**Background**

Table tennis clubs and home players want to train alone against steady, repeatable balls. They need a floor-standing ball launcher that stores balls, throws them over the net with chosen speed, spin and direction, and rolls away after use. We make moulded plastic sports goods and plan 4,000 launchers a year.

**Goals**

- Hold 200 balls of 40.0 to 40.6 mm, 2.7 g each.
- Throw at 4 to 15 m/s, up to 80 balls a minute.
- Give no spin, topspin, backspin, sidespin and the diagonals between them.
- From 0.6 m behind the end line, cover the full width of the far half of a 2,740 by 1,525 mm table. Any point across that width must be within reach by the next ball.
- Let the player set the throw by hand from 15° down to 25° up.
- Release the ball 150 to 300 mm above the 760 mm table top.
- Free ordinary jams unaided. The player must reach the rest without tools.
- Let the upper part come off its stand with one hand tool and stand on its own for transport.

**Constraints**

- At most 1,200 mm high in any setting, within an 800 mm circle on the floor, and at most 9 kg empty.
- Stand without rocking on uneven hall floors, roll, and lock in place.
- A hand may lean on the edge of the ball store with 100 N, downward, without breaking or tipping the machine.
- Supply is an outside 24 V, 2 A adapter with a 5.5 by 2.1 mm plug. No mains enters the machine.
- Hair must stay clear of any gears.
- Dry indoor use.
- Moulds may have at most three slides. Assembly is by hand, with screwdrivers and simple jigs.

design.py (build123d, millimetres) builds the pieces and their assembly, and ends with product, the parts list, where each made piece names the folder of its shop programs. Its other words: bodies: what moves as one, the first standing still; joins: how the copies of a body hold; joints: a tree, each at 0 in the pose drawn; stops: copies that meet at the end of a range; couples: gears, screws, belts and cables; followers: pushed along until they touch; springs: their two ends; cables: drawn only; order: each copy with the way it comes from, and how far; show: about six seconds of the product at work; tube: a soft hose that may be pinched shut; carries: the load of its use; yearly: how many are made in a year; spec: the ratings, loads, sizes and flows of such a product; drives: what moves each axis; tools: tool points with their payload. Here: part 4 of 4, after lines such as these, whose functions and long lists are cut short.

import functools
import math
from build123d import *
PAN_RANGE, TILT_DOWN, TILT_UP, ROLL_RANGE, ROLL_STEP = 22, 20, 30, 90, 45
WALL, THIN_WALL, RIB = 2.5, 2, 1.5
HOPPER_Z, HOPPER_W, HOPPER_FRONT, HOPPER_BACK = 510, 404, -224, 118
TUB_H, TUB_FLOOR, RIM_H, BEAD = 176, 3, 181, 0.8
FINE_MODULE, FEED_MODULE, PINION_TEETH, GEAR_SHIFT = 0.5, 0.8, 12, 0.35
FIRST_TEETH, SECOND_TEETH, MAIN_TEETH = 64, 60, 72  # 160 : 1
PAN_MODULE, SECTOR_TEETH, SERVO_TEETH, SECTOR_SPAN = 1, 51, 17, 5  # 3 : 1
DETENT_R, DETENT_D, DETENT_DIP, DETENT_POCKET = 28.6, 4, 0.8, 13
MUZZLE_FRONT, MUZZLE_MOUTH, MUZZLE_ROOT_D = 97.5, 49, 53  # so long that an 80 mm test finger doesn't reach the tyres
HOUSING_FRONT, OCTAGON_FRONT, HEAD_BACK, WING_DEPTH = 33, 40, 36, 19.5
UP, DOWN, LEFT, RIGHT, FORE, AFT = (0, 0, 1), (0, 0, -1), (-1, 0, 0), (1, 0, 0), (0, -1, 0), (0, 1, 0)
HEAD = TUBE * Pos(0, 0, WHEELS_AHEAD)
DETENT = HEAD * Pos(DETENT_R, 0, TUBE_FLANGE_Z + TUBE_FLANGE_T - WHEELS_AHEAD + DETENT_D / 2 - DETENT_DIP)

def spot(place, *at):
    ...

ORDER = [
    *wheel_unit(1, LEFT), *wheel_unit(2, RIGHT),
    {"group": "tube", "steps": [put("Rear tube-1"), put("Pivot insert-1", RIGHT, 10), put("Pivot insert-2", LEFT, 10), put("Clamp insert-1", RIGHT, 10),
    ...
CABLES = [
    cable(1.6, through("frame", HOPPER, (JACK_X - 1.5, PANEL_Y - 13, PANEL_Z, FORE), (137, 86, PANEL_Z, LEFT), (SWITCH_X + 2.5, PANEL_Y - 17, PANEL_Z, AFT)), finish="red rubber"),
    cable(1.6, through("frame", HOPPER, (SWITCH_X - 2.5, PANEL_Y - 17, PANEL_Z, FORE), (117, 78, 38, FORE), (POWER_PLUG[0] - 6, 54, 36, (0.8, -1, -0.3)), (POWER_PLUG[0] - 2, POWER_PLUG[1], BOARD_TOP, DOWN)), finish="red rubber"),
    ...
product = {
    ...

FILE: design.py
    "couples": [
        {"follows": "second gear", "drive": "feed", "ratio": -MAIN_TEETH / PINION_TEETH, "between": ["Second gear-1", "Main gear-1"]},
        {"follows": "first gear", "drive": "second gear", "ratio": -SECOND_TEETH / PINION_TEETH, "between": ["First gear-1", "Second gear-1"]},
        {"follows": "feed rotor", "drive": "first gear", "ratio": -FIRST_TEETH / PINION_TEETH, "between": ["Motor pinion-1", "First gear-1"]},
        {"follows": "servo", "drive": "pan", "ratio": -SECTOR_TEETH / SERVO_TEETH, "between": ["Pan pinion-1", "Pan sector-1"]},
    ],
    "followers": [{"joint": "detent", "between": ["Detent ball-1", "Rear tube-1"], "toward": -1}],
    "springs": [{"copy": "Detent spring-1", "from": ["detent", spot(DETENT, 0, 0, DETENT_D / 2)], "to": ["head", spot(HEAD, DETENT_R, 0, DETENT_POCKET - HEAD_BACK)]}],
    "drives": [
        {"joint": "feed", "by": ["Feed motor-1", "Feed rotor-1"], "rated": 0.45, "peak": 0.85, "speed": 120},  # 80 balls a minute; the bridges limit the peaks
        {"joint": "stirrer", "by": ["Stirring motor-1", "Stirring shaft-1"], "rated": 0.25, "peak": 0.4, "speed": 180},
        {"joint": "pan", "by": ["Servo-1", "Servo output-1"], "rated": 0.45, "peak": 1.0, "speed": 100},
        *[{"joint": f"{name} wheel", "by": [f"Wheel motor-{k}", f"Wheel rotor-{k}"], "rated": 0.009, "peak": 0.009, "speed": 33000} for k, name in ((1, "upper"), (2, "lower"))],  # 15 m/s
    ],
    "tools": [{"on": "Front shell-1", "at": spot(HEAD, 0, 0, MUZZLE_FRONT), "payload_kg": 0.003}],
    "cables": CABLES,
    "order": ORDER,
    "show": [
        {"move": {"tilt": 18, "roll": 45}, "seconds": 1},
        {"move": {"pan": PAN_RANGE, "feed": 120, "stirrer": 180, "upper wheel": 1440, "lower wheel": 720}, "seconds": 1.1},
        {"move": {"pan": -PAN_RANGE, "feed": 240, "stirrer": 360, "upper wheel": 2880, "lower wheel": 1440}, "seconds": 1.2},
        {"move": {"tilt": -12, "roll": -45}, "seconds": 1.1},
        {"move": {"pan": PAN_RANGE, "feed": 360, "stirrer": 540, "upper wheel": 3600, "lower wheel": 2880}, "seconds": 1.2},
        {"move": {"pan": 0, "tilt": 0, "roll": 0}, "seconds": 0.9},
    ],
    "carries": [{"on": ["Bowl-1"], "newtons": 6}],  # 200 balls
    "spec": {"grams": 7600, "size": [None, None, 1055], "volts": 24, "watts": 48,
             "loads": [{"on": "Hopper-1", "newtons": 100, "way": DOWN, "at": [(HOPPER_W - WALL) / 2, -100, HOPPER_Z + TUB_H]}]},  # a hand that leans on the rim, which lies on the tub's wall
}
